**Background**

Laboratories that run atomic spectrometers measure long batches of liquid samples. Today an operator moves the capillary from tube to tube by hand. They need a benchtop three-axis autosampler with a peristaltic rinse pump, which serves three racks unattended beside the spectrometer.

**Goals**

- Bring the probe within 1.5 mm of every vessel's centre, and dip it to within 10 mm of the deck.
- Pass over vessels that stand 115 mm above the deck.
- Make the longest move, vessel to vessel, in 5 s.
- Rinse the probe between samples with at least 4 ml/min of fresh liquid.
- Let the operator change the pump tube without tools.
- Keep the arm from dropping when power fails.

**Constraints**

- 800 a year for five years. Making cost, with tooling spread over that run, below 900 euro.
- Space on the bench, without plugs: 520 wide, 380 deep, 570 mm high with the arm raised. Mass below 6 kg with supply.
- Existing racks: 246 mm long, side by side at 118 mm. Each has four pegs at 102 x 214 mm, 4.5 mm across and 3.5 mm long. Full, the three weigh 5 kg. Their places fill a field of 317 x 210 mm, centred on the pegs. The left rack keeps a slotted 30 mm hole in its rear corner for accessories.
- Probe load 50 g.
- Pump tubes with collars: 1.14 mm bore, 3 mm outside; and 2.79 mm bore, 4.5 mm outside.
- External supply of 12 V, 36 W, with a 5.5 x 2.5 mm plug. Nine-pin RS-232 link.
- The spectrometer holds a contact loop shut. When it opens, all motion must stop.
- Drips of dilute acid fall on the deck, and must not reach the drives from above.
- Safety to IEC 61010-1.

# The design

**1. Travel and loads come from the racks**

The outer rows lie 317 mm apart, so X travels 320 mm. Y travels 222 mm for the 210 mm field. The probe dips to 6 mm above the deck. With 145 mm of lift its tip rises to 151 mm and clears a 115 mm vessel by 36 mm.

Three load cases govern:
- 50 N of racks on the deck;
- an arm that comes down on an obstacle, with the lift stalling at about 60 N;
- an arm that strikes something sideways, at the X drive's 30 N peak.

**2. The tower travels behind the racks**

- Moving the racks under a fixed probe needs 354 + 317 = 671 mm of width. The bench gives 520.
- A bridge over the racks needs a second leg in front, where the operator puts them in.
- One tower behind the base, with an arm reaching forward, leaves front and top free.

An arm that slides through its head would sweep 267 + 14 + 222 = 503 mm of depth, against 380 allowed. The arm therefore keeps its length, and a small carriage runs inside it.

**3. The drive hides under the deck's rear rim**

A slot in the deck would let acid drip onto the shafts. The tower's foot instead reaches in through the rear wall, below the rim. No post can then stand under the deck's rear, so a 16 x 8 x 1 mm stainless tube spans it. With half the rack load on the tube, it sags 5·25·416³/(384·193 000·431) = 0.28 mm. It passes 3 mm over the foot. Two posts carry the deck's middle.

**4. X runs on one shaft and is steadied by another**

Two dry polymer bushes, 61 mm apart, run on a 12 mm stainless shaft. A forked slider on a 10 mm shaft, 100 mm further forward, takes tipping both ways and floats front to rear, so the shafts need not be perfectly parallel. The 18 N of moving weight balances a little behind the main shaft, so it loads that shaft with about 23 N and bends it 0.17 mm.

A belt on a 20-tooth pulley moves 40 mm a turn, so 200 mm/s takes only 300 rpm. A screw of 10 mm lead would need 1200 rpm, where a stepper has less torque. At speed the motor's 0.1 N m on 6.4 mm radius gives 15 N. Friction and 1 m/s² need about 8 N. A full step is 0.2 mm, small against the 1.5 mm allowed at the vessel.

**5. Springs keep the lift up without a brake**

Lifting only the probe would put a motor and its leads over open acid vessels. The whole arm rises instead, on two 10 mm stainless tubes driven by an 8 mm screw of 10 mm lead inside the tower.

Arm and probe load weigh 7.5 + 0.5 = 8.0 N. The unpowered motor's detent holds 2π·0.012/0.01 = 7.5 N at the nut, which is too little alone. Two extension springs lift with 2.2 N at the top and 10.9 N at the bottom. At most 5.8 N is left to hold, so a brake is saved.

Raising takes 5.8 N of weight, 2 N in the bushes, 2 N in the rod wipers and 2 N to gather speed: about 12 N. At 150 mm/s the motor gives 2π·0.065·0.5/0.01 = 20 N.

The bushes sit 57 mm apart. The right rod's bushes float 0.2 mm sideways, so an error of pitch up to that cannot bind the pair.

**6. The arm is a slotted tube, set square by two dowels**

A 20 x 40 x 2 mm aluminium tube shelters a size 5 profile rail and a 6 mm screw of 10 mm lead. The slot faces sideways, away from drips. The small motor gives 6 N at speed, and Y needs 2 N.

Two 3 mm dowels, 18.4 mm apart, align the arm. With the X peak at the arm's tip each takes 30·270/18.4 = 440 N, or 73 MPa on the tube's 2 mm floor.

Sideways play at the front row adds up as follows:
- dowels 0.03/18.4·249 = 0.41 mm;
- lift rods, with 0.03 mm round the floating bushes, 0.065/30·275 = 0.60 mm;
- X bushes 0.05/76·220 = 0.14 mm;
- left lift rod leaning in its bushes 0.05/67·183 = 0.14 mm at the probe's tip;
- probe in its guide, whose lower end narrows to 2.7 mm of bore, 0.1/153·292 = 0.19 mm at the tip.

That makes 1.5 mm either way if all of it adds up. With 3 mm of bore right to the guide's end, the probe would add 0.25/153·292 = 0.48 mm instead, and the sum would be 1.8 mm. An O-ring grips the probe, so it slips before it buckles.

**7. The pump opens by hand**

Six rollers press the tube against a pivoted shoe, with a gap of 1.6 mm. Two walls of the small tube measure 1.86 mm and of the large one 1.71 mm, so both close. A fixed track would need the tube threaded in past the rollers. Here a cam lever releases the shoe, its latch swings clear, and the shoe opens 30 degrees.

The plunger's 20 N becomes 36 N on the tube. With 0.3 of that as drag, the rotor needs 36·0.3·0.0137 = 0.15 N m of the gear motor's 0.35.

At 100 rpm the small tube sweeps 1.02 mm² x 91 mm x 100 = 9.3 ml/min, less what the rollers displace.

**8. Rinsing takes place in the rack**

A 27 mm polypropylene cup stands in the 30 mm accessory hole. Liquid rises in a 6 mm bore, spills over and drains. The cup can stand 1.5 mm off centre in its hole, so the bore opens to 9 mm at the top and leads the 2.5 mm probe in.

**9. Leads roll, and the stop loop acts without software**

A 16-way flat cable rolls under the deck from the main board to the tower. A 12-way one rolls inside the tower and goes up through the left lift rod. No wiring hangs over the samples. The spectrometer's loop directly enables the three motor drivers and the pump's second switch.

**10. Cost decides where tooling is worth it**

The run is 4000 machines, so each 10 000 euro of tooling adds 2.50 euro. Moulds go only to the three covers, thin shells that would waste most of a block if milled. To save cost, too, the steppers run without encoders, each with one home sensor.

**Making**

- Chassis and drive brackets: 1.5 mm 5052 sheet, laser cut and bent. The chassis is powder coated.
- Top cover, side panel, head cover: moulded ABS with draft.
- Tower body and front: constant sections in aluminium and ABS, sawn to length. Arm: sawn and milled tube.
- Carriage, foot, yoke, head block: milled 6061.
- Sliding and bush-holding blocks: milled acetal.
- Shafts: turned and ground 303. Lift rods: ground 304 tube.
- Probe guide: cut polypropylene tube, its lower end warmed and closed on a 2.7 mm pin.
- Bought: steppers, gear motor, screws with nuts, belt drive, rail, bushes, bearings, springs, sensors, probe, fittings, supply.

**Assembly and service**

1. Press nuts and standoffs into the chassis. Fit feet and posts.
2. Join the carriage, both shafts and end plates, and lower them in. Add motor, belt and boards.
3. Build the tower on its foot: motor, yoke with rods, then the body with its guide blocks. Hook on the springs with the lift raised, and fit the front.
4. Build the arm on the head block, clamp it to the rods, and fit board and cover.
5. Bolt the tower to the carriage, then screw in the deck beam.
6. Build the pump on the top cover. Plug it in with the cover beside the base; its wires have slack for this. Drive the four cover screws and snap in the side panel. For service, the same four screws free the cover.
7. Fit guide and probe, home the axes, and check the corner places. Store the arm's error there in the controller, which then corrects it.

**Check against the brief**

- Field, dip and vessel height: met, with 320 x 222 mm, 6 mm, and 36 mm of clearance.
- Probe within 1.5 mm: not shown yet, even with the arm's error corrected. All play adds up to 1.5 mm, and the racks' pegs in their sockets add up to 0.2 mm more. The dowels' 0.41 mm is fixed once the arm is clamped, and is corrected at the corner places. The rest is 1.5 - 0.4 + 0.2 = 1.3 mm; with 3 mm of bore at the guide's lower end it would be 1.6 mm, too much. The 1.3 mm leaves 0.2 mm for belt and step errors, which are to be tested, and counts no play front to rear. That must be added before release; if the whole passes 1.5 mm, the lift rods need bushes of a closer fit.
- Longest move: 1.1 + 1.8 + 1.1 = 4.0 s at 1 m/s²; to be tested.
- Rinse flow: to be tested.
- Tool-free tube change: met for the small tube. The large one, 4.5 mm across, must squeeze through a 4.3 mm opening and into the holder's 3.8 mm slots; to be tested, and both widened if it sticks.
- Power failure: 5.8 N against 7.5 N; to be tested.
- Size: met, 467 x 337 x 534 mm with pump, sockets and raised probe.
- Mass: the budget is 4.35 kg with supply. My sum of pieces is nearer 5 kg; to be weighed.
- Racks' pegs: met, with sockets 5 mm across at the mouth and 4 mm deep, at 102 x 214 mm.
- Racks of 5 kg: met at the beam, which sags 0.28 mm of its 3 mm. The ABS deck's own sag between beam and posts must still be worked out. The rim's creep is to be tested.
- Probe load of 50 g: met; with it the lift needs 12 N of its 20 N.
- 12 V, 36 W: to be tested with all drives running.
- Supply plug and nine-pin socket: met. Serial link and stop loop: to be tested.
- Drips: met, the deck has no opening above the drives.
- IEC 61010-1: to be tested.
- Cost: not costed, so 900 euro isn't shown; pieces, assembly and tooling must be priced before release. Three moulds, no encoders and no brake serve it.

One risk is smaller, but not gone: the head comes down on the tower with up to 60 N. If it stopped 5 mm above the tower, it would pinch fingers. The lift rods are therefore 275 mm long and stop it 30 mm above. After 1 mm of overrun and 4 mm of squeeze in the lower buffer, this leaves just the 25 mm that ISO 13854 asks for fingers. The squeeze must be measured at 60 N, and the rods lengthened if it is more. A whole hand can still be caught, so the head carries a warning label. That doesn't close the hazard: it must be judged to IEC 61010-1, and the lift's force cut or a guard added if it fails.

Trade-offs, of which the second and the last stay open:
- The lift's stall bends the guide shaft about 2 mm until the arm is freed.
- A hand leaning on the rear rim may press it down by an estimated 3.6 mm after creep, out of 5 mm. The beam, only 3 mm over the foot, must be worked out under the same load.
- The arm binds if lifted at its tip, so it is lifted by the head.
- Lost steps show only at the next homing. Unattended, they could misplace the probe unseen, so how often the controller homes during a batch must be set.

design.py (build123d, millimetres) builds the pieces and their assembly, and ends with product, the parts list, where each made piece names the folder of its shop programs. Its other words: bodies: what moves as one, the first standing still; joins: how the copies of a body hold; joints: a tree, each at 0 in the pose drawn; after: joints that move first; holds_by: the pair that keeps a setting, or hand, or load; stops: copies that meet at the end of a range; couples: gears, screws, belts and cables; followers: pushed along until they touch; springs: their two ends; cables: drawn only; order: each copy with the way it comes from, and how far; show: about six seconds of the product at work; beside: lies by the product; in_place: wound, tied or threaded where it sits; carries: the load of its use; yearly: how many are made in a year; spec: the ratings, loads, sizes and flows of such a product; drives: what moves each axis; tools: tool points with their payload; unit: two parts of one bought reducer or screw. Part 1 of 4:

FILE: design.py
"""Benchtop three-axis autosampler with a peristaltic rinse pump, for atomic spectrometers."""

import math
from functools import cache
from typing import NamedTuple

from build123d import *


# ---------------------------------------------------------------- axes
X_TRAVEL, Y_TRAVEL, Z_TRAVEL = 320, 222, 145  # X spans the outer rows of three racks of 5 x 12 places, 317 apart
X_SET, Y_SET, Z_SET = 163, 22, 8  # how far each axis stands from its left, rear and lower end
OVERRUN = 1  # from the end of travel to the buffer
LEAD = 10  # of the Y and Z screws: 0.05 a full step

# ---------------------------------------------------------------- shop standards
UP, DOWN, LEFT, RIGHT, FRONT, BACK = (0, 0, 1), (0, 0, -1), (-1, 0, 0), (1, 0, 0), (0, -1, 0), (0, 1, 0)
PITCH = {2: 0.4, 2.5: 0.45, 3: 0.5, 4: 0.7, 5: 0.8, 6: 1}
CLEAR = {2: 2.4, 2.5: 2.9, 3: 3.4, 4: 4.5}
SINK = {2.5: 5.6, 3: 6.72}  # ISO 10642 heads
LEAD_IN = 0.4
DRILL_POINT, JIG_POINT = 140, 118
REAM_STOCK = 0.2
DRAFT = 1
SLOPE = math.tan(math.radians(DRAFT))
SHEET, BEND_R = 1.5, 1.5
PIN_D, PIN_L, SHORT_PIN_L, PIN_SEAT = 3, 12, 8, 6  # dowels that locate, stop, or break a sensor's beam
TIGHT = 0.03  # a dowel's hole is reamed so much under size
FLAG_LEAD = 2  # each flag breaks its beam so far before the end of travel
CLINCH = {3: (4.2, 6.3, 1.5), 4: (5.4, 7.9, 2)}  # hole, body, height
BOARD_T, BOARD_HOLE = 1.6, 3.2
RACE, SHIELD = 0.16, 0.3  # a ball bearing's ring as a part of the step between its diameters, and how far its shields are sunk

# ---------------------------------------------------------------- base: its rear face is y = 0
BASE_W, BASE_D, BASE_TOP, BOTTOM = 440, 265, 76, 10
SIDE, FLOOR = BASE_W / 2, BOTTOM + SHEET
WALL, EDGE_R = 3, 2
DECK_Z, DECK_LEFT, DECK_RIGHT, RIM = 72, -184, 173, 9
DECK_MID, DECK_DRAFT = -6, 10
RACK_PITCH, SOCKET_SPAN, SOCKET_YS, SOCKET_D, SOCKET_DEEP = 118, 102, (-30, -244), 5, 4
SEAM_Z, SEAM_LEFT, SEAM_GAP = 63, -172, 0.6
SEAM_RIGHT = -239
BEVEL_Z, BEVEL_ANGLE = 25, 35
BEVEL_Y = -BASE_D + (BEVEL_Z - BOTTOM) / math.tan(math.radians(BEVEL_ANGLE))
PANEL_Y, PANEL_Z, PANEL_W, PANEL_H, PANEL_T = -84.5, 44.5, 132, 50, 2.5
COVER_SCREW_X, COVER_SCREW_YS, COVER_WELL_D, COVER_BOSS_W = 208, (-7, -157), 8, 12
RIB_T, RIB_Z, RIB_YS = 1.8, 61.5, (-85, -165)
RIB_XS = (DECK_MID - RACK_PITCH / 2, DECK_MID + RACK_PITCH / 2)
POSTS = [(x, RIB_YS[1]) for x in RIB_XS]
BEAM_W, BEAM_H, BEAM_WALL, BEAM_Y, BEAM_END = 16, 8, 1, -44, 214  # a steel tube carries the deck's rear, where the tower's path leaves no room for posts
BEAM_Z, BEAM_PLAY, BEAM_ACCESS = DECK_Z - WALL - BEAM_H, 0.2, 6.5
FEET = [(x, y) for x in (-185, 185) for y in (-22, -190)]
SLOT_Z, SLOT_XS = 48, (-199, 205)  # the tower's foot travels in this slot of the rear wall, and leaves room for a finger at each end
GROMMET_AT, GROMMET_HOLE = (-35, -210), 20
P_CLIP_X, P_CLIP_REACH = 8, 11
NAMEPLATE, NAMEPLATE_AT, LABEL_T = (50, 32), (-158, 50), 0.3

# ---------------------------------------------------------------- X axis
PLATE_T, PLATE_YS, PLATE_TOP, PLATE_SCREW_YS = 6, (-166, -3.5), DECK_Z - WALL, (-15, -150)
PLATE_X = COVER_SCREW_X - PLATE_T / 2
WINDOW_W, WINDOW_H = 52, 32
HOOK_T, HOOK_BARB, HOOK_NOSE = 1.8, 0.9, 4
SHAFT_D, SHAFT_AT, SHAFT_SPIGOT = 12, (-26, 36), 8
GUIDE_D, GUIDE_AT, GUIDE_SPIGOT = 10, (-126, 30), 7
SPIGOT_L, SHAFT_TAP, RUN_PLAY = 5.5, 10, 0.05
CARRIAGE_X = X_SET - X_TRAVEL / 2
CARRIAGE_L, CARRIAGE_YS, CARRIAGE_TOP, CARRIAGE_T = 74, (-46, -6), 50, 8
HOUSING_W, HOUSING_Z = 22, 24
OUTRIGGER_X, OUTRIGGER_W = -10, 20
PLATFORM_XS, PLATFORM_YS = (-26, 18), (-160, -126)  # at the outrigger's tip, for the junction board and the flat cable's clip
UNDERSIDE = CARRIAGE_TOP - CARRIAGE_T
X_BUSH, Z_BUSH = (12, 14, 15, 20, 1), (10, 12, 10, 18, 1)  # bore, outside, length, flange, its thickness; as fitted, being sold oversize for H7 seats
BUFFER_L = PLATE_X - X_TRAVEL / 2 - CARRIAGE_L / 2 - X_BUSH[4] - OVERRUN
SLIDER_YS, SLIDER_Z, SLIDER_SCREW_Y = (-134, -108), 20, -114
BELT_PITCH, BELT_W, BELT_BACK, BELT_LAND, BELT_TOOTH, PULLEY_TEETH = 2, 6, 0.38, 0.25, 0.7, 20
PULLEY_R = PULLEY_TEETH * BELT_PITCH / (2 * math.pi)
BELT_Y, BELT_Z = -61.5, UNDERSIDE - BELT_BACK - PULLEY_R
PULLEY_X, IDLER_X, CLAMP_SPAN, CLAMP_T = 183, -191, 14, 5
X_MOTOR_Y, IDLER_W, IDLER_SPACER = -80, 9, 3
IDLER_FACE_Y = BELT_Y - IDLER_W / 2 - IDLER_SPACER - SHEET
MOTOR_FOOT_HOLES = [(PULLEY_X + s * 14, -66) for s in (-1, 1)]
IDLER_FOOT_HOLES, TENSION_SLOT = [(IDLER_X + x, -51) for x in (-2, 18)], 5
X_FLAG_AT, X_FLAG_L = (-42, 46), PIN_L + FLAG_LEAD
NEMA17, NEMA11 = (42.3, 34, 31, 3, 4.5, 4.5, 8, 9), (28, 32, 23, 2.5, 2.5, 2.5, 6, 8)  # side, length, hole pitch, thread, its depth, corner, front and rear cap
MOTOR_PILOT, MOTOR_SHAFT, MOTOR_LEADS, PULLEY_MID = 22, 5, 5.4, 11.5
SENSOR_W, SENSOR_H, SENSOR_T, SENSOR_BEAM, SENSOR_PEG, SENSOR_SCREW = 13.4, 16, 6, 2.5, 8.5, 12.5
PEG_HOLE = 2.1

# ---------------------------------------------------------------- boards
MAIN_AT, MAIN_W, MAIN_D, BOARD_POST = (48, -236), 170, 66, 8
MAIN_Z = BOTTOM + BOARD_POST
MAIN_HOLES = [(x, y) for x in (5, 82.5, 160) for y in (4.5, MAIN_D - 4.5)]
SERIAL_Y, SERIAL_AXIS, SERIAL_POSTS, SUPPLY_Y, SUPPLY_AXIS = 41, 6.25, 25, 14, 6.5  # DE-9 and 5.5 x 2.5 sockets, on the board
MAIN_PORTS = {"X motor": (140, MAIN_D, 0), "X sensor": (151, MAIN_D, 0), "flat": (0, 45, 90), "host": (0, 24.4, 90), "pump": (0, 13, 90)}  # mouth, and its turn from +y
SOCKET_FACE = SIDE - SHEET - MAIN_AT[0] - MAIN_W  # from the board's edge to the sockets' faces
SERIAL_LOCKS, SUPPLY_TAGS = 9.12, ((13.75, 0, 90), (7.75, 0, 90), (10.75, 4.7, 0))  # behind those faces; the tags also aside, and turned
JUNCTION_AT, JUNCTION_W, JUNCTION_D, JUNCTION_LIFT = (-42, -156), 44, 38, 3
JUNCTION_HOLES = [(20, y) for y in (5, 22)]
JUNCTION_PORTS = {"Z motor": (7, JUNCTION_D, 0), "Z sensor": (18, JUNCTION_D, 0), "Y flat": (33, JUNCTION_D, 0), "flat": (JUNCTION_W, 13, -90)}
HEAD_BOARD_AT, HEAD_BOARD_W, HEAD_BOARD_D, HEAD_BOARD_LIFT = (-28.5, 13.5), 21, 36, 10
HEAD_BOARD_HOLES = [(6, y) for y in (11, 20)]
HEAD_PORTS = {"Y motor": (5.5, HEAD_BOARD_D, 0), "Y sensor": (16, HEAD_BOARD_D, 0), "Y flat": (13.5, 0, 180)}
HEADER_D, HEADER_H, PLUG_OUT = 7.6, 4.8, 2  # 2 mm wire-to-board series
FLAT_W, Y_FLAT_W, FLAT_T, FLAT_AXIS = 17, 6.5, 0.3, 1.3  # high-flex flat cables: 16 ways of 1 mm pitch, and 12 ways of 0.5 mm
FLAT_CLIP_L, FLAT_CLIP_T, FLAT_CLIP_SCREWS, Y_CLIP_SCREWS = 8, 3, (-12, 12), (7.5,)  # the screws stand so far beside the cable's middle
FLAT_Y, FLAT_CLIP_X, MOVING_CLIP_X = JUNCTION_AT[1] + JUNCTION_PORTS["flat"][1], 10, PLATFORM_XS[1] - FLAT_CLIP_L / 2
SENSOR_LEAD_D, X_LEAD_D = 1.6, 2.4
WIRE_CLIP_L, WIRE_CLIP_W, WIRE_CLIP_T, WIRE_JAW_L, WIRE_JAW_T, WIRE_JAW_LIP = 10, 8, 1, 6, 0.6, 0.2  # self-adhesive clips for the round leads
X_LEAD_CLIP_Y, X_LEAD_CLIP_ZS = -149, (64, 55)  # clipped to the right end plate, both X leads cross over the flat cable's roll

# ---------------------------------------------------------------- tower: x from its middle
TOWER_X, TOWER_W, TOWER_YS, TOWER_TOP = 9, 66, (6, 68), 300
TOWER_SEAM, REVEAL, TOWER_WALL, TOWER_BACK, TOWER_R = 27, 1, 2, 3, 2.5
LIP_T, LIP_Y, LIP_BARB = 1.5, 22, 0.8
INSIDE, INSIDE_BACK, INSIDE_FRONT = TOWER_W / 2 - TOWER_WALL, TOWER_YS[1] - TOWER_BACK, TOWER_YS[0] + TOWER_WALL
BLOCK_HALF, BLOCK_PLAY = 29, 0.2
ROD_D, ROD_WALL, ROD_SPAN, ROD_Y = 10, 1.5, 30, 29
RODS = [(s * ROD_SPAN / 2, ROD_Y) for s in (-1, 1)]
ROD_L, ROD_BORE, Z_SCREW_Y, Z_SCREW_D, Z_SCREW_L = 275, ROD_D - 2 * ROD_WALL, 41, 8, 200
FOOT_T, TONGUE_W, FOOT_OFFSET = 8, 38, TOWER_X - CARRIAGE_X
FOOT_TOP = CARRIAGE_TOP + FOOT_T
FOOT_BOLT_YS = (-41.5, -10.5)
FOOT_BOLTS = [(x, y) for x in (-11, 11) for y in FOOT_BOLT_YS]
LEAD_GROOVE_X, LEAD_GROOVE_END, LEAD_GROOVE_W, LEAD_GROOVE_H = 4.5, 13, 3, 2.5  # the Z leads lie in two grooves under the tongue, out of the deck's reach
LEAD_SLOT = (10, 14, 6)  # middle, length, width: here the sensor's lead rises into the tower
Z_LEAD_X, Z_LEAD_CLIP_Y, Z_LEAD_CLIP_Z = 15, 47, 160  # clipped to the foot and the back wall, the sensor's lead stays out of the yoke's way
FRONT_NOTCH_W, FRONT_NOTCH_R, FRONT_SCREW_X = 45, 4.5, 26
GUIDE_ZS, GUIDE_FRONT, GUIDE_RECESS = (228, 244), 18, (17, 55)  # the recess is for the Z sensor
TOP_T = 15
WIPER_D, WIPER_T, WIPER_MOUTH, WIPER_H, WIPER_BITE = 16, 2.6, 14, 4.1, 0.2  # each wiper's heel snaps into a groove behind a narrower mouth
WIPER_Z = TOWER_TOP - WIPER_H
KEEPER_AT, KEEPER_D, KEEPER_T = (0, 27), 16, 1.2  # a washer under each block holds its bushes in
BACK_SCREW_X, HORN_W, HORN_D, HORN_H = 25, 8, 10, 24  # two horns on the foot keep the tower upright
HORN_SCREW_Z = FOOT_TOP + HORN_H - 6
BODY_SCREWS = [(s * BACK_SCREW_X, z) for z in (CARRIAGE_TOP + FOOT_T / 2, HORN_SCREW_Z) for s in (-1, 1)]
BLOCK_SCREWS = [(s * BACK_SCREW_X, z) for z in (GUIDE_ZS[0] + 4, TOWER_TOP - TOP_T / 2) for s in (-1, 1)]
BLOCK_DOWELS = [(s * x, z) for x, z in ((BACK_SCREW_X, GUIDE_ZS[1] - 4), (ROD_SPAN / 2, TOWER_TOP - TOP_T / 2)) for s in (-1, 1)]  # they locate both blocks in the body
BUSH_FLOAT, BUSH_LIFT = 0.2, 0.1  # the right rod's bushes lie in slots and follow it sideways
BEARING = (8, 16, 5)  # 688
YOKE_LOW, YOKE_T, YOKE_HALF, YOKE_YS, YOKE_TAIL_W, YOKE_SHOULDER = 68, 12, 26, (10.5, 40), 15, 2
YOKE_Z = YOKE_LOW + Z_SET
YOKE_TOP, ROD_Z = YOKE_Z + YOKE_T, YOKE_Z + YOKE_SHOULDER
LOOP_X, LOOP_W, FOOT_CLIP_Y = RODS[0][0], 9, 50  # the Y cable rolls behind the left rod, in a notch of the guide block
Z_NUT, NUT_CIRCLE = (22, 3.5, 11, 10), 16  # flange, its thickness, barrel, its length
Z_FLAG_L = PIN_L + FLAG_LEAD
Z_SENSOR_Z = YOKE_LOW + Z_TRAVEL + YOKE_T + Z_FLAG_L - PIN_SEAT - FLAG_LEAD - SENSOR_BEAM
Z_FLAG_Y = GUIDE_RECESS[1] + SENSOR_T / 2
SPRING_D, SPRING_WIRE, SPRING_HOOK = 10, 0.7, 7  # two extension springs hang free in the tower's front corners, and carry the arm
SPRING_X, SPRING_Y, SPRING_ROOM, SPRING_ROOF = 24, 15, 6.6, TOWER_TOP - 3  # their axes, and the room that yoke and blocks leave round them
SPRING_TOP, SPRING_FOOT = SPRING_ROOF - 3.5, YOKE_Z + 3  # the pins in the top block and in the yoke
SPRING_PIN_L, SPRING_PIN_SEAT, SPRING_NECK_D, SPRING_NECK_L = 20, 11, 1.5, 1  # grooved pins with a neck, DIN 1469
TIE_Y, TIE_W, TIE_T = 3.2, 2.5, 1

# ---------------------------------------------------------------- head and arm: x from the tower's middle
HEAD_ZS, HEAD_WALL = (338, 393), 2.8  # it comes down to 30 above the tower, which leaves room for fingers; the drive stalls at 60 N, hence the warning label for hands
COLLAR_W, COLLAR_Y, COLLAR_TOP = 30, -9, 390.5
WARNING_D, WARNING_AT = 16, (32, 378)
ARM_X, ARM_Z, ARM_W, ARM_H, ARM_WALL, ARM_END = 9, 365, 20, 40, 2, -267
BLOCK_FRONT, ARM_ROOT, ARM_CLAMP_T = 18, 14.5, 4
Y_SCREW_Z, ARM_SLOT_W, ARM_SLOT_END = 370, 9, -253
ARM_SLOT_R = 1.6
BORE_W, BORE_H = ARM_W - 2 * ARM_WALL, ARM_H - 2 * ARM_WALL
CAP_PLAY, TANG_PLAY, SLIDE_PLAY = 0.6, 0.8, 1.4  # in the tube's raw bore; only its floor and the holes drilled there locate anything
BLOCK_ZS, MOTOR_WALL_YS, MOTOR_WALL_W, TANG_T = (340, 355), (28, 32), 30, 7
TANG_Z, ARM_SCREW_YS, Y_SENSOR_Y = ARM_Z - BORE_H / 2, (-3, 11), -6
ARM_DOWELS, ARM_DOWEL_L = [(-4.5, -5), (4.5, 11)], 10  # in the tang, x from the arm's middle: they hold the arm square
HEAD_SCREW_X, HEAD_SCREW_Z, HEAD_POST_L = 6, 347, 28
HEAD_BACK = TOWER_YS[1] - (HEAD_SCREW_Z - HEAD_ZS[0]) * SLOPE
BLOCK_BACK = HEAD_BACK - HEAD_WALL - HEAD_POST_L
PROBE_X, PROBE_HOME, HOLDER_W, HOLDER_H = -12, -24, 11, 30
PROBE_Y = PROBE_HOME - Y_SET
SLIDE_L, NECK_H, NECK_R, Y_FLAG_L = 20, 7, 1.6, 16
RAIL_W, RAIL_H, RAIL_L, RAIL_PITCH, RAIL_SCREW_COUNT = 5, 3.7, 243, 45, 6  # miniature profile rail of size 5, tapped from below
RUNNER_W, RUNNER_L, RUNNER_H, RUNNER_LIFT, RUNNER_SPAN, RUNNER_TAP = 12, 19, 6, 1.5, 8, 2
SLIDE_Z, SLIDE_TOP = TANG_Z + RUNNER_H, TANG_Z + BORE_H - CAP_PLAY
TANG_END = PROBE_HOME - HOLDER_W / 2 + SLIDE_L + OVERRUN
CAP_FACE, CAP_RECESS, CAP_SCREW_SPAN = PROBE_HOME - Y_TRAVEL - HOLDER_W / 2 - OVERRUN, 2, 9
CAP_L, CAP_WELL_W, CAP_WELL, CAP_CHAMFER = CAP_FACE - ARM_END - CAP_RECESS, 10, 2.6, 0.8
Y_BEARING, Y_KEEPER_Z, Y_KEEPER_D, Y_KEEPER_T = (4, 9, 4), Y_SCREW_Z - 8.2, 9, 0.8  # 684: it takes the screw's thrust both ways
Y_SCREW_D, Y_SHOULDER, Y_TIP_L = 6, CAP_FACE - CAP_WELL, 7.6
Y_NUT, Y_NUT_SPAN = (9, 12, 3, 12, 19), 14  # barrel, its length, flange thickness, width, height
COUPLING_D, COUPLING_L, COUPLING_HUB, COUPLING_Y = 12, 20, 6.5, -1.5
Y_SCREW_REAR = COUPLING_Y + COUPLING_HUB
HOLDER_ZS = (Y_SCREW_Z - HOLDER_H / 2, Y_SCREW_Z + HOLDER_H / 2)
GUIDE_TUBE_D, GUIDE_TUBE_L, GUIDE_TUBE_BORE, GUIDE_TUBE_NOSE, GUIDE_TIP_BORE = 7, 130, 3, 3, 2.7
GLAND_THREAD, GLAND_PILOT, GLAND_PILOT_L, GLAND_TAP, GLAND_DEEP, GLAND_L = 6, 6.2, 12, 21, 24, 1.8  # the guide screws into the holder from below, and shuts an O-ring in
PROBE_D, PROBE_BORE, PROBE_L, PROBE_TIP = 2.5, 1, 303, DECK_Z + 6 + Z_SET  # set to dip to 6 above the deck
LINER_D, LINER_OUT, O_RING_T = 1.6, 8, 1.5

# ---------------------------------------------------------------- pump: x forward and y up from the rotor's axis, z out of the wall
PUMP_Y, PUMP_Z, PUMP_WALL = -214, 40, 3.5
GEAR_D, GEAR_OFFSET, GEAR_RING, GEAR_BOSS, GEAR_SHAFT, GEAR_FLAT = 37, 7, 31, 12, 6, 5.5
GEAR_SCREWS = [(-GEAR_OFFSET + GEAR_RING / 2 * math.cos(math.radians(a)), GEAR_RING / 2 * math.sin(math.radians(a))) for a in (60, -60, 120, -120)]
PUMP_PLATE_T = 4
ROTOR_D, ROTOR_CORE, ROTOR_ZS = 30, 14, (4.5, 9, 18, 22)
TUBE_Z = (ROTOR_ZS[1] + ROTOR_ZS[2]) / 2
ROLLERS, ROLLER_D, ROLLER_L, ROLLER_R, ROLLER_PIN_L = 6, 6, 8.6, 10.7, 14
ROLLER_PLACES = [(ROLLER_R * math.cos(a), ROLLER_R * math.sin(a)) for a in (2 * math.pi * k / ROLLERS for k in range(ROLLERS))]
TUBE_D, TUBE_BORE, PINCH, TUBE_LEAN = 3, 1.14, 1.6, 15
TRACK_R = ROLLER_R + ROLLER_D / 2 + PINCH
TUBE_R = TRACK_R - PINCH / 2
SHOE_Z, SHOE_T, SHOE_PIVOT, SHOE_BACK, SHOE_TOE, SHOE_YS = PUMP_PLATE_T, 15, (8, -23), 23, -3, (-27.5, 25.5)
SHOE_OPEN, SHOE_GAP = 30, 4.3
SHOE_PIN_R, SHOE_PIN_ANGLE, SHOE_POCKET_D = 10.5, 15, 9  # a pin in a pocket under the shoe ends its swing
PIVOT_D, PIVOT_L, PIVOT_WELL_D = 4.5, 12.5, 6.2
SHOE_STOP, SHOE_STOP_D, SHOE_STOP_L = (-8, 22.5), 7, 9.5
LATCH_T, LATCH_W, LATCH_HUB_R, LATCH_PLAY, LATCH_OPEN = 3, 7, 4.7, 0.2, 199  # it swings over the shoe's stop, and comes to lie on the tube holder
POST_AT, POST_D, POST_HEAD, POST_NECK_L, POST_HEAD_L, POST_RING_L = (28, 13), 5, 10, 8.2, 7, 1
LEVER_T, CAM_R, CAM_THROW, CAM_PAST, LEVER_OPEN = 7, 6, 1, 8, 173
DETENT_R, DETENT_DEEP = 2.6, 0.5  # a notch in the cam for the plunger's ball
STUD_L, STUD_OUT = 8, 5.3
LATCH_TOP = PUMP_PLATE_T + LATCH_T
LEVER_Z = LATCH_TOP + POST_RING_L + 0.1
PLUNGER_D, PLUNGER_L, PLUNGER_BALL, PLUNGER_STROKE, PLUNGER_PROUD = 6, 7, 5, 1.6, 0.9
PLUNGER_LEAN = 25  # it points below the latch's line, and so pulls the latch shut
HOLDER_X, TUBE_HOLDER_T, TUBE_HOLDER_W, TUBE_HOLDER_TOP = -26, 2, 35, 18
TUBE_SLOT_W, COLLAR_D, COLLAR_L = 3.8, 6, 4  # the soft tube of 2.79 bore, 4.5 outside, also pushes into these slots
TUBE_SLOT_Y = TUBE_R / math.cos(math.radians(TUBE_LEAN)) + (HOLDER_X + TUBE_HOLDER_T / 2) * math.tan(math.radians(TUBE_LEAN))

# ---------------------------------------------------------------- rinse cup, supply and leads on the bench
CUP_AT, CUP_D, CUP_H, CUP_TURN = (120, -412), 27, 70, 164
CUP_BORE, CUP_FLOOR, CUP_SEAT, CUP_INLET_Z, CUP_DRAIN_Z, CUP_DRAIN_TURN = 17, 30, 14, 12, 33, -90
NIPPLE_D, NIPPLE_HEX_L, RINSE_GROOVE_W = 5, 2.5, 0.9
RINSE_D, RINSE_BORE, RINSE_TOP, RINSE_LIP, RINSE_FLARE = 9, 6, 114, 11, 4
HOSE_D, HOSE_BORE, HOSE_BEND, HOSE_TOP = 4.4, 2.9, 13, (36, 0, 88)
LUER_TIP, LUER_L, LUER_TAPER, LUER_LUGS = 4, 9, 0.06, 7.8  # ISO 80369-7
DRAIN_HOSE_D, DRAIN_HOSE_BORE, DRAIN_BEND = 7, 4.5, 25
DRAIN_RUN = [(60, 72), (120, 145), (120, 350)]  # on the bench, from the cup toward the waste
BRICK, BRICK_AT, BRICK_TURN = (104, 40, 66), (-139, -402), -53
BRICK_CHAMFER, BRICK_BAND_X, BRICK_LABEL, BRICK_LABEL_X = 5, 24, (51, 34), -16  # a line parts the ribbed length of its case from the plain one
VENTS, VENT_PITCH, VENT_W, VENT_L, VENT_DEEP = 20, 3.4, 1.5, 7, 0.8
PARTING_W, PARTING_DEEP = 0.6, 0.4  # the seams of bought cases and hoods


class Holes(NamedTuple):
    """Like holes: "drill", "flat" (a flat floor), "tap", "ream", "seat" (bored to a shoulder) or "sink" (only the mouth)."""

    kind: str
    d: float
    places: list
    way: tuple
    depth: float = 0
    blind: bool = False
    mouth: float = 0
    angle: float = DRILL_POINT

    @property
    def core(self):
        """The drill's diameter."""
        return {"tap": self.d - PITCH.get(self.d, 0), "ream": round(self.d - REAM_STOCK, 1)}.get(self.kind, self.d)

    @property
    def drilled(self):
        """How deep the drill's full diameter goes."""
        return self.depth + self.blind * {"tap": 2 * PITCH.get(self.d, 0), "ream": 0.6}.get(self.kind, 0)

    @property
    def point(self):
        return self.core / 2 / math.tan(math.radians(self.angle / 2)) * (self.kind not in ("flat", "seat"))


class Flange(NamedTuple):
    """A flange on the edge from start to end, with the base on its right. Its face has x along the edge and y up from the bend."""

    start: tuple
    end: tuple
    angle: float
    face: Sketch

    @property
    def edge(self):
        return Location(Plane((*self.start, 0), x_dir=Vector(self.end) - Vector(self.start), z_dir=UP))


def tapped(d, places, way, depth, blind=False):
    return Holes("tap", d, places, way, depth, blind, d + LEAD_IN)


def reamed(d, places, way, depth, blind=False):
    return Holes("ream", d, places, way, depth, blind, d + 2 * LEAD_IN)


def seat(d, places, way, depth, blind=True):
    return Holes("seat", d, places, way, depth, blind, d + 2 * LEAD_IN)


def lead_in(d, places, way):
    return Holes("sink", d, places, way, LEAD_IN, False, d + 2 * LEAD_IN)


def level(places, z):
    return [(x, y, z) for x, y in places]


def square(centre, pitch):
    return [(centre[0] + i * pitch / 2, centre[1] + j * pitch / 2) for i in (-1, 1) for j in (-1, 1)]


def toward(at, angle, far):
    return at[0] + far * math.cos(math.radians(angle)), at[1] + far * math.sin(math.radians(angle))


def facing(at, way, across=None):
    """The place whose z points along way."""
    return Location(Plane(at, x_dir=across, z_dir=way))


def outline(corners, plane=Plane.XY):
    """A sketch through corners (x, y) or (x, y, radius)."""
    area = sum(a[0] * b[1] - a[1] * b[0] for a, b in zip(corners, [*corners[1:], corners[0]]))
    with BuildSketch(plane) as sketch:
        Polygon(*[c[:2] for c in corners][:: 1 if area > 0 else -1], align=None)
        for x, y, radius in (c for c in corners if len(c) == 3):
            fillet(sketch.vertices().sort_by_distance((x, y, 0))[0], radius)
    return sketch.sketch


def oblong(xs, ys, radius=0, plane=Plane.XY):
    return outline([(x, y, radius)[: 2 + bool(radius)] for x, y in ((xs[0], ys[0]), (xs[1], ys[0]), (xs[1], ys[1]), (xs[0], ys[1]))], plane)


def both_sides(half):
    return [*half, *[(-x, *rest) for x, *rest in half[::-1]]]


def turned(corners):
    """A solid of revolution about z through corners (radius, z)."""
    with BuildPart() as part:
        revolve(outline(corners, Plane.XZ), Axis.Z)
    return part.part


def block(xs, ys, zs, mode=Mode.ADD):
    add(Solid.make_box(xs[1] - xs[0], ys[1] - ys[0], zs[1] - zs[0], Plane((xs[0], ys[0], zs[0]))), mode=mode)


def drafted(xs, ys, zs, slope_x=SLOPE, slope_y=SLOPE):
    """A block, xs by ys at zs[0], that narrows toward zs[1]."""
    dx, dy = (abs(zs[1] - zs[0]) * s for s in (slope_x, slope_y))
    ends = [oblong(xs, ys, plane=Plane.XY.offset(zs[0])), oblong((xs[0] + dx, xs[1] - dx), (ys[0] + dy, ys[1] - dy), plane=Plane.XY.offset(zs[1]))]
    return Solid.make_loft([end.face().outer_wire() for end in ends], ruled=True)


def drill(table):
    """Cuts a table of holes into the part being built."""
    for h in table:
        r, mouth = h.d / 2, max(h.mouth, h.d) / 2
        wall = [(0, 0), (mouth, 0), (r, mouth - r), (r, h.depth)]
        if h.blind:
            wall += [(h.core / 2, h.depth), (h.core / 2, h.drilled)]
        wall.append((0, h.drilled + h.point * h.blind))
        cutter = turned([c for c, before in zip(wall, wall[-1:] + wall) if math.dist(c, before) > 1e-6])
        add([facing(at, h.way) * cutter for at in h.places], mode=Mode.SUBTRACT)


def folded(base, flanges, t=SHEET, radius=BEND_R):
    """Sheet metal: a base on z = 0 with its flanges bent up."""
    with BuildPart() as sheet:
        extrude(base, t, dir=UP)
        for f in flanges:
            hinge = Axis((0, 0, t + radius), RIGHT)
            section = oblong((0, math.dist(f.start, f.end)), (0, t), plane=Plane.XZ).face()
            add(f.edge * Solid.revolve(section, f.angle, hinge))
            add(f.edge * Solid.extrude(f.face.face(), (0, 0, t)).rotate(hinge, f.angle))
    return sheet.part


# ================================================================ base
PUMP = facing((-SIDE, PUMP_Y, PUMP_Z), LEFT, FRONT)
SOCKETS = [(DECK_MID + k * RACK_PITCH + s * SOCKET_SPAN / 2, y) for k in (-1, 0, 1) for s in (-1, 1) for y in SOCKET_YS]
COVER_SCREWS = [(s * COVER_SCREW_X, y) for s in (-1, 1) for y in COVER_SCREW_YS]
COVER_WELL_Z = PLATE_TOP + WALL
PUMP_WALL_HOLES = [Holes("drill", d, [(-SIDE, PUMP_Y - x, PUMP_Z + y) for x, y in places], RIGHT, PUMP_WALL) for d, places in ((CLEAR[3], GEAR_SCREWS), (GEAR_BOSS + 0.5, [(0, 0)]))]


def deck_recess(grown=0):
    lean = math.tan(math.radians(DECK_DRAFT))
    spread = (BASE_TOP - DECK_Z) * lean
    xs, ys = (DECK_LEFT - grown - spread, DECK_RIGHT + grown + spread), (-BASE_D - 20, -RIM + grown + spread)
    return drafted(xs, ys, (2 * BASE_TOP - DECK_Z, DECK_Z - grown), lean, lean)


@cache
def cover_skin():
    """The top cover's outer body. Slides form its two ends, which stand upright."""
    reach = (BEVEL_Z - BOTTOM) * SLOPE
    with BuildPart() as skin:
        add(drafted((-SIDE, SIDE), (-BASE_D - reach, 0), (BOTTOM, BASE_TOP), slope_x=0))
        fillet(skin.edges().filter_by(lambda e: e.center().Z > BOTTOM + 1), EDGE_R)
        add(deck_recess(), mode=Mode.SUBTRACT)
    return skin.part


def screw_wells():
    well = turned([(0, BASE_TOP + 1), (COVER_WELL_D / 2, BASE_TOP + 1), (COVER_WELL_D / 2 - 0.1, COVER_WELL_Z), (CLEAR[3] / 2, COVER_WELL_Z), (CLEAR[3] / 2, PLATE_TOP), (0, PLATE_TOP)])
    return [Pos(at) * well for at in COVER_SCREWS]


def rack_sockets():
    """Blind holes in the deck for the racks' pegs."""
    socket = turned([(0, DECK_Z), (SOCKET_D / 2, DECK_Z), (SOCKET_D / 2 - 0.1, DECK_Z - SOCKET_DEEP), (0, DECK_Z - SOCKET_DEEP)])
    return [Pos(at) * socket for at in SOCKETS]


@cache
def make_top_cover():
    under_deck, under_strip, inner = DECK_Z - WALL, BASE_TOP - WALL, SIDE - WALL + 0.6
    with BuildPart() as room:
        add(drafted((-inner, inner), (-BASE_D + WALL, 0.8 - WALL), (BOTTOM, under_strip)))
        fillet(room.edges().filter_by(lambda e: e.center().Z > BOTTOM + 1), 1)
        add(deck_recess(WALL), mode=Mode.SUBTRACT)
        for x, y in COVER_SCREWS:  # screw bosses
            half = COVER_BOSS_W / 2
            add(drafted((x - half, x + half), (y - half, y + half), (BASE_TOP, PLATE_TOP), 4 * SLOPE, 4 * SLOPE), mode=Mode.SUBTRACT)
    with BuildPart() as cover:
        add(cover_skin())
        add(screw_wells(), mode=Mode.SUBTRACT)
        add(room.part, mode=Mode.SUBTRACT)
        for x in RIB_XS:  # ribs under the deck, as far as the beam
            add(drafted((x - RIB_T / 2, x + RIB_T / 2), (-BASE_D + 2, BEAM_Y - BEAM_W / 2 - 1), (under_deck + 1, RIB_Z + 1), 2 * SLOPE, 2 * SLOPE))
        for y in RIB_YS:
            add(drafted((DECK_LEFT - 2, DECK_RIGHT + 2), (y - RIB_T / 2, y + RIB_T / 2), (under_deck + 1, RIB_Z), 0.2, 2 * SLOPE))
        with Locations(*level(SOCKETS, under_deck - WALL / 2)):
            Cone(SOCKET_D / 2 + 1.8, SOCKET_D / 2 + 2, WALL)
        add(rack_sockets(), mode=Mode.SUBTRACT)
        seat_y = PUMP_Y + GEAR_OFFSET  # an upright seat for the pump's motor
        seat_x, seat_zs = -SIDE + PUMP_WALL, (PUMP_Z - GEAR_RING / 2 - 1, PUMP_Z + GEAR_D / 2)
        pad = [(-SIDE + 1, seat_zs[0]), (seat_x, seat_zs[0]), (seat_x, seat_zs[1]), (seat_x + 0.3, under_strip + 1), (-SIDE + 1, under_strip + 1)]
        extrude(outline(pad, Plane.XZ.offset(-seat_y)), GEAR_D / 2 + 1, both=True)
        drill(PUMP_WALL_HOLES)
        panel = [PANEL_Y + s * (PANEL_W / 2 + SEAM_GAP) for s in (-1, 1)]
        panel_top = PANEL_Z + PANEL_H / 2 + SEAM_GAP
        left = [(SEAM_LEFT - 0.5, 0), (SEAM_LEFT, SEAM_Z), (panel[0] - 0.1, SEAM_Z), (panel[0], panel_top), (panel[1], panel_top), (panel[1] + 0.1, SEAM_Z), (1, SEAM_Z), (1, 0)]
        extrude(outline(left, Plane.YZ.offset(-SIDE)), WALL + 1, dir=RIGHT, mode=Mode.SUBTRACT)
        right = [(SEAM_RIGHT - 0.5, 0), (SEAM_RIGHT, SEAM_Z), (1, SEAM_Z), (1, 0)]
        extrude(outline(right, Plane.YZ.offset(SIDE)), WALL + 1, dir=LEFT, mode=Mode.SUBTRACT)
        block((-SIDE, SIDE), (-2 * WALL, 1), (0, SEAM_Z), Mode.SUBTRACT)
        bevel = [(BEVEL_Y, BOTTOM), (-BASE_D, BEVEL_Z), (-BASE_D - 1, BEVEL_Z), (-BASE_D - 1, BOTTOM)]
        extrude(outline(bevel, Plane.YZ), SIDE, both=True, mode=Mode.SUBTRACT)
        block((-inner + 2, inner - 2), (-BASE_D - 1, -BASE_D + 2 * WALL), (0, BEVEL_Z), Mode.SUBTRACT)  # the bevel's cheeks are only the end walls, so that the core draws
    return cover.part


PLATE_SCREWS = [(s * COVER_SCREW_X, y) for s in (-1, 1) for y in PLATE_SCREW_YS]
BOARD_POSTS = [(MAIN_AT[0] + x, MAIN_AT[1] + y) for x, y in MAIN_HOLES]
P_CLIP_SCREW = (P_CLIP_X, GROMMET_AT[1] + P_CLIP_REACH)
FLOOR_NUTS = MOTOR_FOOT_HOLES + IDLER_FOOT_HOLES + [(FLAT_CLIP_X, FLAT_Y + y) for y in FLAT_CLIP_SCREWS]


def chassis_sheet():
    """Floor and flanges of the chassis; z = 0 is its underside."""
    knee = SHEET + BEND_R
    x, rear, up = SIDE - knee, -knee - 0.5, BOTTOM + knee
    front = BEVEL_Y + knee * math.tan(math.radians(BEVEL_ANGLE / 2))
    top = SEAM_Z - SEAM_GAP - up
    with BuildSketch() as floor:
        add(outline([(-x, rear), (-x, SEAM_LEFT + SEAM_GAP), (-x + 1, SEAM_LEFT + SEAM_GAP), (-x + 1, front), (x - 1, front), (x - 1, SEAM_RIGHT + SEAM_GAP), (x, SEAM_RIGHT + SEAM_GAP), (x, rear)]))
        for d, places in ((CLEAR[3], PLATE_SCREWS), (CLEAR[4], POSTS), (CLINCH[4][0], [*FEET, P_CLIP_SCREW]), (GROMMET_HOLE, [GROMMET_AT]), (CLINCH[3][0], BOARD_POSTS + FLOOR_NUTS)):
            with Locations(*places):
                Circle(d / 2, mode=Mode.SUBTRACT)
    start = SEAM_LEFT + SEAM_GAP
    a, b = (PANEL_Y + s * (PANEL_W / 2 + SEAM_GAP) - start for s in (-1, 1))
    sill, end = PANEL_Z - PANEL_H / 2 - SEAM_GAP - up, rear - start
    left = outline([(0, 0), (end + knee, 0), (end + knee, top, 1), (b, top), (b, sill, 1), (a, sill, 1), (a, top), (0, top, 1)])
    end = rear - SEAM_RIGHT - SEAM_GAP
    with BuildSketch() as right:
        add(outline([(-knee, 0), (end, 0), (end, top, 1), (-knee, top, 1)]))
        with Locations((rear - MAIN_AT[1] - SERIAL_Y, MAIN_Z + BOARD_T + SERIAL_AXIS - up)):
            RectangleRounded(18.5, 10.5, 2, mode=Mode.SUBTRACT)
            with GridLocations(SERIAL_POSTS, 0, 2, 1):
                Circle(CLEAR[3] / 2, mode=Mode.SUBTRACT)
        with Locations((rear - MAIN_AT[1] - SUPPLY_Y, MAIN_Z + BOARD_T + SUPPLY_AXIS - up)):
            Circle(5, mode=Mode.SUBTRACT)
    a, b = (s + x for s in SLOT_XS)
    back = outline([(-1.2, 0), (2 * x + 1.2, 0), (2 * x + 1.2, top), (b, top, 2), (b, SLOT_Z - up, 2), (a, SLOT_Z - up, 2), (a, top, 2), (-1.2, top)])
    lip = oblong((0, 2 * x - 2), (0, 21))
    return floor.sketch, [Flange((x - 1, front), (-x + 1, front), BEVEL_ANGLE, lip), Flange((-x, rear), (x, rear), 90, back), Flange((-x, start), (-x, rear), 90, left), Flange((x, rear), (x, SEAM_RIGHT + SEAM_GAP), 90, right.sketch)]


@cache
def make_chassis():
    return folded(*chassis_sheet())


PANEL_STAND = SIDE - PLATE_X - PLATE_T
HOOK_X, HOOK_W, HOOK_Z = WINDOW_W / 2 - 0.2, WINDOW_H - 1.4, -PANEL_STAND - PLATE_T - 0.3


@cache
def make_side_panel():
    """Its face lies on z = 0. Two ribs stand on the end plate, and two hooks snap into that plate's window; with the top cover off, a finger frees them."""
    rib_starts = {-1: 4 - PANEL_W / 2, 1: PANEL_Y - BEAM_Y + BEAM_W / 2 + 2}  # the upper rib starts in front of the deck beam
    with BuildPart() as panel:
        extrude(oblong((-PANEL_W / 2, PANEL_W / 2), (-PANEL_H / 2, PANEL_H / 2), 1), PANEL_T, dir=DOWN)
        for s in (-1, 1):
            y = s * (PANEL_H / 2 - 3.5)
            add(drafted((rib_starts[s], PANEL_W / 2 - 4), (y - 0.75, y + 0.75), (-PANEL_T, -PANEL_STAND), 0.2, 2 * SLOPE))
            hook = [(HOOK_X, -PANEL_T), (HOOK_X, HOOK_Z), (HOOK_X + HOOK_BARB, HOOK_Z), (HOOK_X + HOOK_BARB, HOOK_Z - 0.5), (HOOK_X - 0.6, HOOK_Z - HOOK_NOSE), (HOOK_X - HOOK_T + 0.3, HOOK_Z - HOOK_NOSE), (HOOK_X - HOOK_T, -PANEL_T)]
            side = Solid.extrude(outline([(s * x, z) for x, z in hook], Plane.XZ.offset(WINDOW_H)).face(), (0, 2 * WINDOW_H, 0))
            add(side & drafted((-PANEL_W, PANEL_W), (-HOOK_W / 2, HOOK_W / 2), (0, HOOK_Z - 2 * HOOK_NOSE)))
    return panel.part


def end_plate_blank():
    with BuildSketch() as blank:
        add(oblong(PLATE_YS, (FLOOR, PLATE_TOP), 1))
        with Locations((PANEL_Y, PANEL_Z)):
            RectangleRounded(WINDOW_W, WINDOW_H, 0.5, mode=Mode.SUBTRACT)
        with Locations((BEAM_Y, PLATE_TOP)):
            RectangleRounded(BEAM_W + 2 * BEAM_PLAY, 2 * (PLATE_TOP - BEAM_Z), 0.5, mode=Mode.SUBTRACT)
    return blank.sketch


X_SENSOR_Y = X_FLAG_AT[0] + SENSOR_BEAM
END_PLATE_HOLES = [
    reamed(SHAFT_SPIGOT, [(*SHAFT_AT, PLATE_T)], DOWN, PLATE_T),
    reamed(GUIDE_SPIGOT, [(*GUIDE_AT, PLATE_T)], DOWN, PLATE_T),
    lead_in(SHAFT_SPIGOT, [(*SHAFT_AT, 0)], UP),
    lead_in(GUIDE_SPIGOT, [(*GUIDE_AT, 0)], UP),
    tapped(3, [(X_SENSOR_Y - SENSOR_SCREW, X_FLAG_AT[1], 0)], UP, PLATE_T),
    Holes("drill", PEG_HOLE, [(X_SENSOR_Y - SENSOR_PEG, X_FLAG_AT[1], 0)], UP, PLATE_T),
    Holes("drill", PIN_D + 1.5, [(*X_FLAG_AT, 0)], UP, PLATE_T),
    tapped(3, [(y, PLATE_TOP, PLATE_T / 2) for y in COVER_SCREW_YS], FRONT, 8.5, True),
    tapped(3, [(BEAM_Y, BEAM_Z, PLATE_T / 2)], FRONT, 8, True),
    tapped(3, [(y, FLOOR, PLATE_T / 2) for y in PLATE_SCREW_YS], BACK, 8, True),
]


@cache
def make_end_plate():
    with BuildPart() as plate:
        extrude(end_plate_blank(), PLATE_T, dir=UP)
        drill(END_PLATE_HOLES)
    return plate.part


BEAM_SCREWS = [(s * COVER_SCREW_X, BEAM_Y) for s in (-1, 1)]
BEAM_HOLES = [Holes("drill", BEAM_ACCESS, level(BEAM_SCREWS, BEAM_Z + BEAM_H), DOWN, BEAM_WALL), Holes("drill", CLEAR[3], level(BEAM_SCREWS, BEAM_Z), UP, BEAM_WALL)]


@cache
def make_deck_beam():
    """Lies in the notches of both end plates, flush with their tops; its screws bear on its lower wall."""
    with BuildPart() as beam:
        with BuildSketch(Plane.YZ):
            with Locations((BEAM_Y, BEAM_Z + BEAM_H / 2)):
                RectangleRounded(BEAM_W, BEAM_H, BEAM_WALL)
                Rectangle(BEAM_W - 2 * BEAM_WALL, BEAM_H - 2 * BEAM_WALL, mode=Mode.SUBTRACT)
        extrude(amount=BEAM_END, both=True)
        drill(BEAM_HOLES)
    return beam.part


def shaft_end(d, spigot):
    """One end of a shaft, (radius, z) from its shoulder outward; the middle is z = 0."""
    r, s, end = (d - RUN_PLAY) / 2, (spigot - 0.02) / 2, PLATE_X + SPIGOT_L
    return [(r, PLATE_X - 0.3), (r - 0.3, PLATE_X), (s, PLATE_X), (s, end - LEAD_IN), (s - LEAD_IN, end)]


SHAFT_HOLES = [tapped(4, [(0, 0, s * (PLATE_X + SPIGOT_L))], (0, 0, -s), SHAFT_TAP, True) for s in (1, -1)]


def shaft(d, spigot):
    end = [*shaft_end(d, spigot), (0, PLATE_X + SPIGOT_L)]
    with BuildPart() as part:
        add(turned(end + [(r, -z) for r, z in end[::-1]]))
        drill(SHAFT_HOLES)
    return part.part


@cache
def make_x_shaft():
    return shaft(SHAFT_D, SHAFT_SPIGOT)


@cache
def make_guide_shaft():
    return shaft(GUIDE_D, GUIDE_SPIGOT)


def motor_bracket_sheet():
    """x from the pulley's axis, y from the motor's face, z from the floor."""
    knee, half = SHEET + BEND_R, NEMA17[0] / 2
    axis = (half, BELT_Z - FLOOR - knee)
    with BuildSketch() as foot:
        add(outline([(-half, knee), (half, knee), (half, 21, 3), (-half, 21, 3)]))
        with Locations(*[(x - PULLEY_X, y - X_MOTOR_Y) for x, y in MOTOR_FOOT_HOLES]):
            Circle(CLEAR[3] / 2, mode=Mode.SUBTRACT)
    with BuildSketch() as wall:
        add(outline([(0, 0), (2 * half, 0), (2 * half, axis[1] + half, 3), (0, axis[1] + half, 3)]))
        with Locations(axis):
            Circle(MOTOR_PILOT / 2 + 0.15, mode=Mode.SUBTRACT)
        with Locations(*square(axis, NEMA17[2])):
            Circle(CLEAR[3] / 2, mode=Mode.SUBTRACT)
    return foot.sketch, [Flange((half, knee), (-half, knee), 90, wall.sketch)]


@cache
def make_motor_bracket():
    return folded(*motor_bracket_sheet())


def idler_bracket_sheet():
    """x from the idler's axis, y from the bracket's outer face, z from the floor. Its slots tighten the belt."""
    knee, left, right = SHEET + BEND_R, -10, 26
    axis = (right, BELT_Z - FLOOR - knee)
    with BuildSketch() as foot:
        add(outline([(left, knee), (right, knee), (right, 25, 3), (left, 25, 3)]))
        with Locations(*[(x - IDLER_X, y - IDLER_FACE_Y) for x, y in IDLER_FOOT_HOLES]):
            SlotCenterToCenter(TENSION_SLOT, CLEAR[3], mode=Mode.SUBTRACT)
    with BuildSketch() as wall:
        add(outline([(0, 0), (right - left, 0), (right - left, axis[1] + 7, 4), (right - 7, axis[1] + 7, 4), (right - 8.5, axis[1] - 2, 3), (0, axis[1] - 2, 3)]))
        with Locations(axis):
            Circle(CLINCH[3][0] / 2, mode=Mode.SUBTRACT)
    return foot.sketch, [Flange((right, knee), (left, knee), 90, wall.sketch)]


@cache
def make_idler_bracket():
    return folded(*idler_bracket_sheet())


def board(width, depth, holes):
    with BuildPart() as part:
        extrude(oblong((0, width), (0, depth), 1), BOARD_T, dir=UP)
        drill([Holes("drill", BOARD_HOLE, level(holes, BOARD_T), DOWN, BOARD_T)])
    return part.part


@cache
def make_main_board():
    face = MAIN_W + SOCKET_FACE
    with BuildPart() as part:
        add(board(MAIN_W, MAIN_D, MAIN_HOLES + [(face - SERIAL_LOCKS, SERIAL_Y + s * SERIAL_POSTS / 2) for s in (-1, 1)]))
        with BuildSketch():
            with Locations(*[Location((face - back, SUPPLY_Y + aside), turn) for back, aside, turn in SUPPLY_TAGS]):
                SlotOverall(3, 1)
        extrude(amount=BOARD_T, mode=Mode.SUBTRACT)
    return part.part


@cache
def make_junction_board():
    return board(JUNCTION_W, JUNCTION_D, JUNCTION_HOLES)


@cache
def make_head_board():
    return board(HEAD_BOARD_W, HEAD_BOARD_D, HEAD_BOARD_HOLES)


# ================================================================ X carriage: x from its middle
CLAMP_SCREWS = [(OUTRIGGER_X, BELT_Y + s * CLAMP_SPAN / 2) for s in (-1, 1)]
SLIDER_SCREWS = [(OUTRIGGER_X + s * 6, SLIDER_SCREW_Y) for s in (-1, 1)]
JUNCTION_SCREWS = [(JUNCTION_AT[0] + x, JUNCTION_AT[1] + y) for x, y in JUNCTION_HOLES]
CARRIAGE_HOLES = [
    tapped(4, [(x + FOOT_OFFSET, y, CARRIAGE_TOP) for x, y in FOOT_BOLTS], DOWN, CARRIAGE_T),
    reamed(PIN_D - TIGHT, [(FOOT_OFFSET, y, CARRIAGE_TOP) for y in FOOT_BOLT_YS], DOWN, CARRIAGE_T),
    Holes("drill", CLEAR[3], level(CLAMP_SCREWS + SLIDER_SCREWS, CARRIAGE_TOP), DOWN, CARRIAGE_T),
    tapped(3, level(JUNCTION_SCREWS + [(MOVING_CLIP_X, FLAT_Y + y) for y in FLAT_CLIP_SCREWS], CARRIAGE_TOP), DOWN, CARRIAGE_T),
    reamed(X_BUSH[1], [(CARRIAGE_L / 2, *SHAFT_AT)], LEFT, CARRIAGE_L),
    reamed(PIN_D - TIGHT, [(CARRIAGE_L / 2, *X_FLAG_AT)], LEFT, PIN_SEAT, True),
    lead_in(X_BUSH[1], [(-CARRIAGE_L / 2, *SHAFT_AT)], RIGHT),
]

@cache
def make_x_carriage():
    half, (front, rear), a, b = CARRIAGE_L / 2, CARRIAGE_YS, OUTRIGGER_X - OUTRIGGER_W / 2, OUTRIGGER_X + OUTRIGGER_W / 2
    (left, right), (tip, neck) = PLATFORM_XS, PLATFORM_YS
    platform = [(a, neck + 8, 7), (left, neck, 3), (left, tip, 3), (right, tip, 2), (right, neck, 2), (b, neck, 7)]
    plan = [(-half, rear), (-half, front), (a, front, 7), *platform, (b, front, 7), (half, front), (half, rear)]
    with BuildPart() as carriage:
        extrude(outline(plan, Plane.XY.offset(UNDERSIDE)), CARRIAGE_T, dir=UP)
        block((-half, half), (SHAFT_AT[0] - HOUSING_W / 2, SHAFT_AT[0] + HOUSING_W / 2), (HOUSING_Z, UNDERSIDE))
        drill(CARRIAGE_HOLES)
    return carriage.part


SLIDER_HOLES = [tapped(3, [(x - OUTRIGGER_X, y, UNDERSIDE) for x, y in SLIDER_SCREWS], DOWN, 10, True)]


@cache
def make_guide_slider():
    """A fork on the guide shaft: it holds the carriage up and down, and floats front to rear."""
    (front, rear), (y, z), gap = SLIDER_YS, GUIDE_AT, GUIDE_D / 2 + 0.03
    fork = [(front, SLIDER_Z), (rear, SLIDER_Z), (rear, UNDERSIDE), (front, UNDERSIDE), (front, z + gap + 1), (front + 1, z + gap), (y + 6, z + gap, 3.2), (y + 6, z - gap, 3.2), (front + 1, z - gap), (front, z - gap - 1)]
    with BuildPart() as slider:
        extrude(outline(fork, Plane.YZ.offset(-OUTRIGGER_W / 2)), OUTRIGGER_W, dir=RIGHT)
        drill(SLIDER_HOLES)
    return slider.part


# ================================================================ tower
def block_fixings(zs):
    """From behind, through the tower's body: two screws and two dowels."""
    bolts, dowels = ([(x, INSIDE_BACK, z) for x, z in places if zs[0] < z < zs[1]] for places in (BLOCK_SCREWS, BLOCK_DOWELS))
    return [tapped(3, bolts, FRONT, 8, True), reamed(PIN_D - TIGHT, dowels, FRONT, SHORT_PIN_L - TOWER_BACK, True)]


Z_MOTOR_SCREWS = square((0, Z_SCREW_Y), NEMA17[2])
Y_CLIP_SCREW_X = LOOP_X - Y_CLIP_SCREWS[0]
FRONT_SCREWS = [(s * FRONT_SCREW_X, CARRIAGE_TOP + FOOT_T / 2) for s in (-1, 1)]
FOOT_HOLES = [
    Holes("drill", CLEAR[4], level(FOOT_BOLTS, FOOT_TOP), DOWN, FOOT_T),
    Holes("flat", 7.5, level(FOOT_BOLTS, FOOT_TOP), DOWN, 4),
    Holes("drill", CLEAR[3], level(Z_MOTOR_SCREWS, FOOT_TOP), DOWN, FOOT_T, mouth=SINK[3]),
    reamed(PIN_D + 0.03, [(0, y, CARRIAGE_TOP) for y in FOOT_BOLT_YS], UP, FOOT_T),
    seat(MOTOR_PILOT + 0.1, [(0, Z_SCREW_Y, CARRIAGE_TOP)], UP, FOOT_T, False),
    tapped(3, [(Y_CLIP_SCREW_X, FOOT_CLIP_Y, CARRIAGE_TOP)], UP, FOOT_T),
    tapped(3, [(x, INSIDE_BACK, z) for x, z in BODY_SCREWS[:2]], FRONT, 8, True),
    tapped(3, [(x, INSIDE_BACK, z) for x, z in BODY_SCREWS[2:]], FRONT, HORN_D),
    tapped(3, [(x, INSIDE_FRONT, z) for x, z in FRONT_SCREWS], BACK, 7, True),
]
LEAD_GROOVES = [[(s * LEAD_GROOVE_X, y, CARRIAGE_TOP) for y in (CARRIAGE_YS[0] - LEAD_GROOVE_W, LEAD_GROOVE_END)] for s in (-1, 1)]


def lead_slot():
    with BuildSketch(Plane.XY.offset(CARRIAGE_TOP)) as slot:
        with Locations((LEAD_GROOVE_X, LEAD_SLOT[0])):
            SlotOverall(*LEAD_SLOT[1:], rotation=90)
    return slot.sketch


@cache
def make_tower_foot():
    plan = both_sides([(TONGUE_W / 2, CARRIAGE_YS[0], 2), (TONGUE_W / 2, INSIDE_FRONT, 3.5), (BLOCK_HALF, INSIDE_FRONT, 1), (BLOCK_HALF, INSIDE_BACK, 1)])
    with BuildPart() as foot:
        extrude(outline(plan, Plane.XY.offset(CARRIAGE_TOP)), FOOT_T, dir=UP)
        extrude(lead_slot(), FOOT_T, dir=UP, mode=Mode.SUBTRACT)
        with BuildSketch(Plane.XY.offset(CARRIAGE_TOP)):
            for (x, start, _), (_, end, _) in LEAD_GROOVES:
                with Locations((x, (start + end) / 2)):
                    SlotCenterToCenter(end - start, LEAD_GROOVE_W, rotation=90)
        extrude(amount=LEAD_GROOVE_H, mode=Mode.SUBTRACT)
        with BuildSketch(Plane.XY.offset(FOOT_TOP)):
            with Locations(*[(s * (BLOCK_HALF - HORN_W / 2), INSIDE_BACK - HORN_D / 2) for s in (-1, 1)]):
                RectangleRounded(HORN_W, HORN_D, 1)
        extrude(amount=HORN_H)
        drill(FOOT_HOLES)
    return foot.part


def tower_body_section():
    """A channel. The front slides on the beads of its two lips; lifted clear of the base, it springs off them."""
    out, seam, lip = TOWER_W / 2, TOWER_SEAM + REVEAL, INSIDE - 0.2
    return outline(both_sides([(out, TOWER_YS[1], TOWER_R), (out, seam, 0.5), (lip, seam), (lip, LIP_Y + 2), (lip + LIP_BARB, LIP_Y + 2), (lip + LIP_BARB, LIP_Y + 1.5), (lip - 0.4, LIP_Y), (lip - LIP_T, LIP_Y, 0.5), (lip - LIP_T, seam + 2, 0.5), (INSIDE, seam + 2), (INSIDE, INSIDE_BACK, 0.5)]))


TOWER_BODY_HOLES = [
    Holes("drill", CLEAR[3], [(x, TOWER_YS[1], z) for x, z in BODY_SCREWS], FRONT, TOWER_BACK, mouth=SINK[3]),
    Holes("drill", CLEAR[3], [(x, TOWER_YS[1], z) for x, z in BLOCK_SCREWS], FRONT, TOWER_BACK),
    reamed(PIN_D - TIGHT, [(x, TOWER_YS[1], z) for x, z in BLOCK_DOWELS], FRONT, TOWER_BACK),
]


@cache
def make_tower_body():
    with BuildPart() as body:
        extrude(Pos(0, 0, BOTTOM) * tower_body_section(), TOWER_TOP - BOTTOM, dir=UP)
        drill(TOWER_BODY_HOLES)
    return body.part


def tower_front_section():
    out, groove = TOWER_W / 2, INSIDE + LIP_BARB - 0.1
    return outline(both_sides([(out, TOWER_YS[0], TOWER_R), (out, TOWER_SEAM, 0.5), (INSIDE + 0.5, TOWER_SEAM), (INSIDE, TOWER_SEAM - 1), (INSIDE, LIP_Y + 2.1), (groove, LIP_Y + 2.1), (groove, LIP_Y + 1), (INSIDE, LIP_Y), (INSIDE, INSIDE_FRONT, 0.5)]))


TOWER_FRONT_HOLES = [Holes("drill", CLEAR[3], [(x, TOWER_YS[0], z) for x, z in FRONT_SCREWS], BACK, TOWER_WALL)]


def tower_notch():
    """Passes the foot's tongue and the leads."""
    return outline(both_sides([(FRONT_NOTCH_W / 2, 0), (FRONT_NOTCH_W / 2, SEAM_Z, FRONT_NOTCH_R)]), Plane.XZ.offset(-TOWER_YS[0]))


@cache
def make_tower_front():
    with BuildPart() as front:
        extrude(Pos(0, 0, BOTTOM) * tower_front_section(), TOWER_TOP - BOTTOM, dir=UP)
        extrude(tower_notch(), TOWER_WALL, dir=BACK, mode=Mode.SUBTRACT)
        drill(TOWER_FRONT_HOLES)
    return front.part


def bush_seats(z, thick):
    """From below: the left bush's seat, a recess for each flange, and the keeper's screw between them."""
    recesses = [Holes("flat", Z_BUSH[3] + 0.5, [(*at, z)], UP, Z_BUSH[4] + lift) for at, lift in zip(RODS, (0, BUSH_LIFT))]
    return [reamed(Z_BUSH[1], [(*RODS[0], z + Z_BUSH[4])], UP, thick - Z_BUSH[4]), *recesses, tapped(4, [(*KEEPER_AT, z)], UP, 9.9, True)]


def bush_slot(z):
    """Holds the right bush front to rear only."""
    with BuildSketch(Plane.XY.offset(z)) as slot:
        with Locations(RODS[1]):
            SlotCenterToCenter(2 * BUSH_FLOAT, Z_BUSH[1] + 0.03)
    return slot.sketch
